**T-slot profile bar, 1 m, for bolt-together frames**

**Who needs it and why**
- Small workshops, labs and hobby builders make machine frames, guards and benches. They have no welding gear and want to adjust, extend and reuse what they build.

**Goals**
- Accessories clamp anywhere along any of the four long sides, without drilling.
- Customers can shorten a bar with ordinary workshop saws.

**Must fit**
- 40 mm grid brackets and 40 x 40 mm end caps with 4.5 mm corner radii. Slots run along the middle of each side.
- Sliding nuts M5 to M8 for the standard slot I8 (mouth 8.2, lip 4.5, cavity 20 wide, floor 12.25 mm below the face). Nuts are 22 mm long and up to 20 mm wide down to 7.5 mm below the face, then narrow at 45 degrees.
- Cover strips with a rim 9.8 mm wide and 1 mm thick, not standing proud.
- Levelling feet and end plates on an M8 screw at the bar's centre. The customer cuts the thread.

**Targets**
- Length 1000 mm, within 1 mm; ends square within 1 degree.
- Mass at most 1.3 kg.
- 350 N at the middle of a 1000 mm span, resting on its ends: sag under 2 mm, whichever side is up.
- 400 N straight outward pull on one nut, without lasting damage.
- Usual tightening: 8 Nm on an M6 slot nut, 15 Nm on the M8 end screw.

**Environment**
- Dry indoor rooms, wiped with mild soap. Long sides black and resistant to scuffing. Ends are capped or butt against another part.

**Business**
- 200,000 bars a year.
- Factory cost at most 8 dollars a bar, finish included.

# The design

## What one metre of bar has to do

The brackets and caps fix the outline at 40 x 40 mm with R4.5 corners. Inside it there are three load cases:

- **Beam:** 350 N at mid-span gives 350 x 1000 / 4 = 87,500 N·mm. Sag under 2 mm needs a second moment of at least 350 x 1000³ / (48 x 69,000 x 2) = 53,000 mm⁴ in aluminium, about both axes.
- **Nut pull:** 400 N outward, or 200 N on each side of the slot.
- **Tightening:** with a friction factor of 0.2, 8 Nm on M6 clamps with 8000 / (0.2 x 6) = 6,700 N. 15 Nm on M8 clamps with 9,400 N.

The 1.3 kg limit allows about 480 mm² of aluminium, so metal has to sit far from the axis.

## Four slots inside 480 mm²

Steel is stiffer but harder for customers to saw. PVC at about 3 GPa would sag some 39 mm in the chosen section. Aluminium saws easily and is stiff enough.

| Layout | Area, mass | Result |
|---|---|---|
| Square steel tube with drilled holes | – | Fixings only where the holes are |
| Roll-formed steel channel | – | One slot, and four sides are needed |
| Aluminium, solid corners | 627 mm², 1.69 kg | Sags only 1.0 mm, but too heavy |
| Hollow corners, lips 4.3 mm thick throughout | 505 mm², 1.36 kg | Too heavy |
| Hollow corners, floor at the standard 12.25 mm | 508 mm², 1.37 kg | Too heavy |
| **Hollow corners, hooked lips, small core** | **424 mm², 1.14 kg** | **Chosen** |

The chosen section has a square core, four diagonal webs and a hollow cell at each corner. Each cell carries two lips. The section repeats every 90 degrees, so it is equally stiff both ways.

The second moment adds up as cells 33,100, lips 24,500, webs 4,000 and core 1,400, together 63,000 mm⁴. The cells and lips do nine tenths of the work.

Each cell is 9.5 mm square outside with 1.1 mm walls. Walls of 1.5 mm would add 42 mm², a tenth more metal, to a bar that already meets the sag limit. The cost aim decides for 1.1 mm.

## A slot that still passes nuts at its worst size

An extruded opening varies, and the black layer narrows it slightly. The slot is therefore opened beyond the standard sizes:

- **Mouth 8.4 mm.** With 0.35 mm of tolerance and the layer it can shrink to 8.03 mm, and an M8 screw still passes. A mouth of 8.2 mm could close to about 7.8 mm and jam it.
- **Cavity 21 mm wide.** At worst it is 20.5 mm, against a 20 mm nut.
- **Lip depth 4.3 mm.** With 0.2 mm of tolerance it reaches about the standard 4.5 mm at most.

Only the hook needs that depth. It is 2.4 mm wide and hangs from an arm 1.7 mm thick, which saves 81 mm² over the eight lips.

The cover strip sits in a recess 10.3 mm wide and 1.1 mm deep. The recess is cut into the hooks only. Its edge is 5.15 mm from the slot centre and the thin arm starts at 6.6 mm, so the arm keeps its full 1.7 mm.

## A core just large enough for M8

The bore is 6.8 mm, the tapping size for M8 x 1.25. It comes out of the die, so customers tap without drilling. An 11.6 mm core leaves 1.8 mm of metal outside the thread.

The end screw loads the tapped core to 9,400 / (11.6² − π x 8² / 4) = 111 MPa, against a yield of 170 MPa.

This small core puts the slot floor 14.2 mm below the face. The webs are 1.9 mm thick and lie at 45 degrees, so the slot's lower flanks run parallel to those of the nuts.

## One die, one section

| Piece | Material | Process | Finish |
|---|---|---|---|
| Profile, 1 per product | Aluminium 6063-T6 | Extruded through a porthole die, aged, anodised, sawn | Black anodised long faces, bare ends |

6063 extrudes well in thin hollow sections and takes a dyed oxide layer. Beam stress is only 28 MPa, and a stronger alloy would be no stiffer. At 200,000 m a year, about 230 tonnes, the die, with replacements as it wears, is a small part of the cost.

The process shapes the section:

- Everything runs the full length, with no cross holes or machined pockets.
- Walls stay above 1 mm, and neighbouring walls are within 2 to 1 (1.9 against 1.1 mm at the webs).
- Small corners have 0.3 mm radii, because a die leaves no corner sharp.
- Each slot is formed by a die tongue held only through the 8.4 mm mouth. The slot area of 230 mm² is 3.3 times the mouth squared, so the tongues are heavily loaded. The die maker has to confirm their strength before release.

**Finish before sawing.** Anodising single bars means racking 200,000 pieces a year. Anodising 6150 mm lengths and then cutting six bars from each means about 33,300. Six bars and seven 4 mm cuts use 6028 mm, which leaves 61 mm at each end for the rack marks. The price is bare metal at the sawn ends, which caps or neighbouring parts cover. The cells and bore are open at both ends, so the bath drains.

## From press to frame

The factory order is extrude, quench at the press, stretch straight, age, anodise, saw, deburr, wrap and box. There is nothing to assemble and there are no bought parts. Nuts, screws, brackets, strips and caps are sold separately.

The customer cuts the bars and taps the ends where needed, slides in the nuts before the slot ends are closed, joins the frame loosely, squares it and tightens it. Strips and caps go on last.

## Check against the brief

| Target | Verdict |
|---|---|
| Clamping along all four sides | Met: four full-length slots |
| Sawn by the customer | Met: aluminium, thickest solid wall a few millimetres |
| Brackets and caps | Met: 40 x 40 mm, R4.5, slots central |
| Slot nuts M5 to M8 | Met: 8.03 mm mouth and 20.5 mm cavity at worst |
| Cover strip not proud | Missed at worst: 0.1 mm below the face at nominal size, but 0.2 mm of tolerance, as on the lip depth, leaves it 0.1 mm proud. The recess must become at least 1.2 mm deep, then be tested |
| M8 at the centre of the ends | Met: 6.8 mm bore |
| Length and squareness | To be tested at the saw |
| Mass up to 1.3 kg | Met: 424 mm² x 1000 mm x 2.7 g/cm³ = 1.14 kg |
| Sag under 2 mm at 350 N | Met: 1.71 mm with own weight, both ways up. The bar is rated at 380 N, with 1.85 mm |
| 400 N pull on a nut | To be tested: about 136 MPa in the cell walls, below yield |
| 8 Nm on M6 | Open: about 104 MPa in the lips on average, but up to 180 MPa at their flats, above yield. Wider hooks are needed, then a test |
| 15 Nm on M8 | To be tested: 111 MPa in the core |
| Black, scuff-resistant, indoor use | Scuffing to be tested once the layer thickness is specified; long faces are anodised black, and the oxide withstands dry rooms and mild soap |
| 8 dollars a bar | Not costed. Thin walls, one die and anodising in long lengths serve it, but metal, extrusion, finish and sawing still have to be priced |

The pull figure takes 200 N at the middle of the hook, 5.65 mm from the centre of the cell wall. The moment is shared equally by two 1.1 mm walls over the nut's 22 mm: 565 / (22 x 1.1² / 6) = 127 MPa, plus 8 MPa of direct tension. Spread along the bar would lower it.

The lip figure is 6,700 N over two strips 1.45 mm wide and 22 mm long, the metal directly between nut and bracket before its corners are rounded. The 0.3 mm radii cut the flats that face each other to 0.85 mm, so the local stress can reach about 180 MPa, slightly above yield. Hooks 2.6 mm wide instead of 2.4 mm would widen these flats to 1.05 mm and lower it to about 145 MPa.

## Weak spots

- Tightening takes the lips and core to nearly two thirds of yield. These are averages, and more metal in the core would add mass. The lips stay open: full torque can dent their rounded edges, so the hooks must be widened before release and local denting tested.
- The slot floor is 1.95 mm deeper than standard. Nuts that hang from the lips fit, but accessories that stand on the floor sit too low.
- An end screw whose head is drawn against another bar's hooks bears on only about 31 mm² with a 14 mm head, after the 0.3 mm radii. Full torque would press on them with 9,400 / 31 = 300 MPa, above yield, so bar-to-bar joints should use brackets.
- The oxide insulates. Earth bonds need toothed washers on the long faces or contact with a bare end.

design.py (build123d, millimetres) builds the pieces and their assembly, and ends with product, the parts list, where each made piece names the folder of its shop programs. Its other words: order: each copy with the way it comes from, and how far; carries: the load of its use; yearly: how many are made in a year; spec: the ratings, loads, sizes and flows of such a product.

FILE: design.py
"""40 x 40 light T-slot aluminium profile, black anodised."""
from build123d import *

MATERIAL = "aluminium 6063-T6"
RATED_N = 380       # in the middle of a simple span of the whole length, for under 2 mm of sag

LENGTH = 1000
SIDE = 40
CORNER_R = 4.5
SLOTS = 4

# T-slot: takes I8 slot nuts (slot 8 of the 40 mm grid), M5 to M8
MOUTH_W = 8.4
RECESS_W = 10.3     # seat of a cover strip
RECESS_DEPTH = 1.1
CAVITY_W = 21
LIP_T = 1.7
HOOK_W = 2.4
HOOK_DEPTH = 4.3    # outer face to the land that the nut bears on

CORE = 11.6
BORE_D = 6.8        # tapping size for ISO M8 x 1.25, supplied plain
WEB_T = 1.9         # the webs lie on the diagonals
CELL_WALL = 1.1
EDGE_R = 0.3        # on every small corner of the section

FACE = SIDE / 2
WEB_OFFSET = WEB_T / 2 * 2 ** 0.5  # half a web at 45 degrees, measured along a face


def make_profile():
    with BuildSketch() as slot:
        with BuildLine():
            flank = Polyline(
                (0, FACE),
                (RECESS_W / 2, FACE),
                (RECESS_W / 2, FACE - RECESS_DEPTH),
                (MOUTH_W / 2, FACE - RECESS_DEPTH),
                (MOUTH_W / 2, FACE - HOOK_DEPTH),
                (MOUTH_W / 2 + HOOK_W, FACE - HOOK_DEPTH),
                (MOUTH_W / 2 + HOOK_W, FACE - LIP_T),
                (CAVITY_W / 2, FACE - LIP_T),
                (CAVITY_W / 2, CAVITY_W / 2 + WEB_OFFSET),
                (CORE / 2 - WEB_OFFSET, CORE / 2),
                (0, CORE / 2),
            )
            mirror(flank, about=Plane.YZ)
        make_face()

    # Hollow of a corner cell, concentric with the outer corner
    with BuildSketch() as cell:
        hollow = FACE - CAVITY_W / 2 - 2 * CELL_WALL
        with Locations((FACE - CELL_WALL, FACE - CELL_WALL)):
            Rectangle(hollow, hollow, align=Align.MAX)
        fillet(cell.vertices().sort_by_distance((0, 0))[-1], CORNER_R - CELL_WALL)

    with BuildPart() as profile:
        with BuildSketch() as section:
            RectangleRounded(SIDE, SIDE, CORNER_R)
            with PolarLocations(0, SLOTS):
                add([slot.sketch, cell.sketch], mode=Mode.SUBTRACT)
            # The die leaves no corner sharp
            blended = section.edges().filter_by(GeomType.CIRCLE).vertices()
            fillet(section.vertices() - blended, EDGE_R)
            Circle(BORE_D / 2, mode=Mode.SUBTRACT)
        extrude(amount=LENGTH)  # sawn from an anodised mill length, so both ends are bright metal
    return profile.part


if __name__ == "__main__":
    assembly = Compound(children=[
        Location((0, 0, FACE), (-90, 0, 0)) * make_profile(),  # Profile-1
    ])

product = {
    "name": "40 x 40 T-slot aluminium profile, 1000 mm",
    "yearly": 200000,
    "pieces": {
        "Profile": {"folder": "profile", "material": MATERIAL, "finish": "black anodised aluminium"},
    },
    "order": [{"put": ["Profile-1"]}],
    "carries": [{"on": ["Profile-1"], "newtons": RATED_N}],
    "spec": {
        "size": [SIDE, LENGTH, SIDE],
        "grams": 1140,
        "loads": [{"on": "Profile-1", "newtons": RATED_N, "way": [0, 0, -1], "at": [0, LENGTH / 2, SIDE]}],
        # I8 is the nearest standard: these slots are 8.4 at the mouth and 14.2 deep, not 8.2 and 12.25
        "mates": [["Profile-1", "slot I8", [x, LENGTH / 2, z], [0, 1, 0]]
                  for x, z in [(0, SIDE), (FACE, FACE), (0, 0), (-FACE, FACE)]],
    },
}
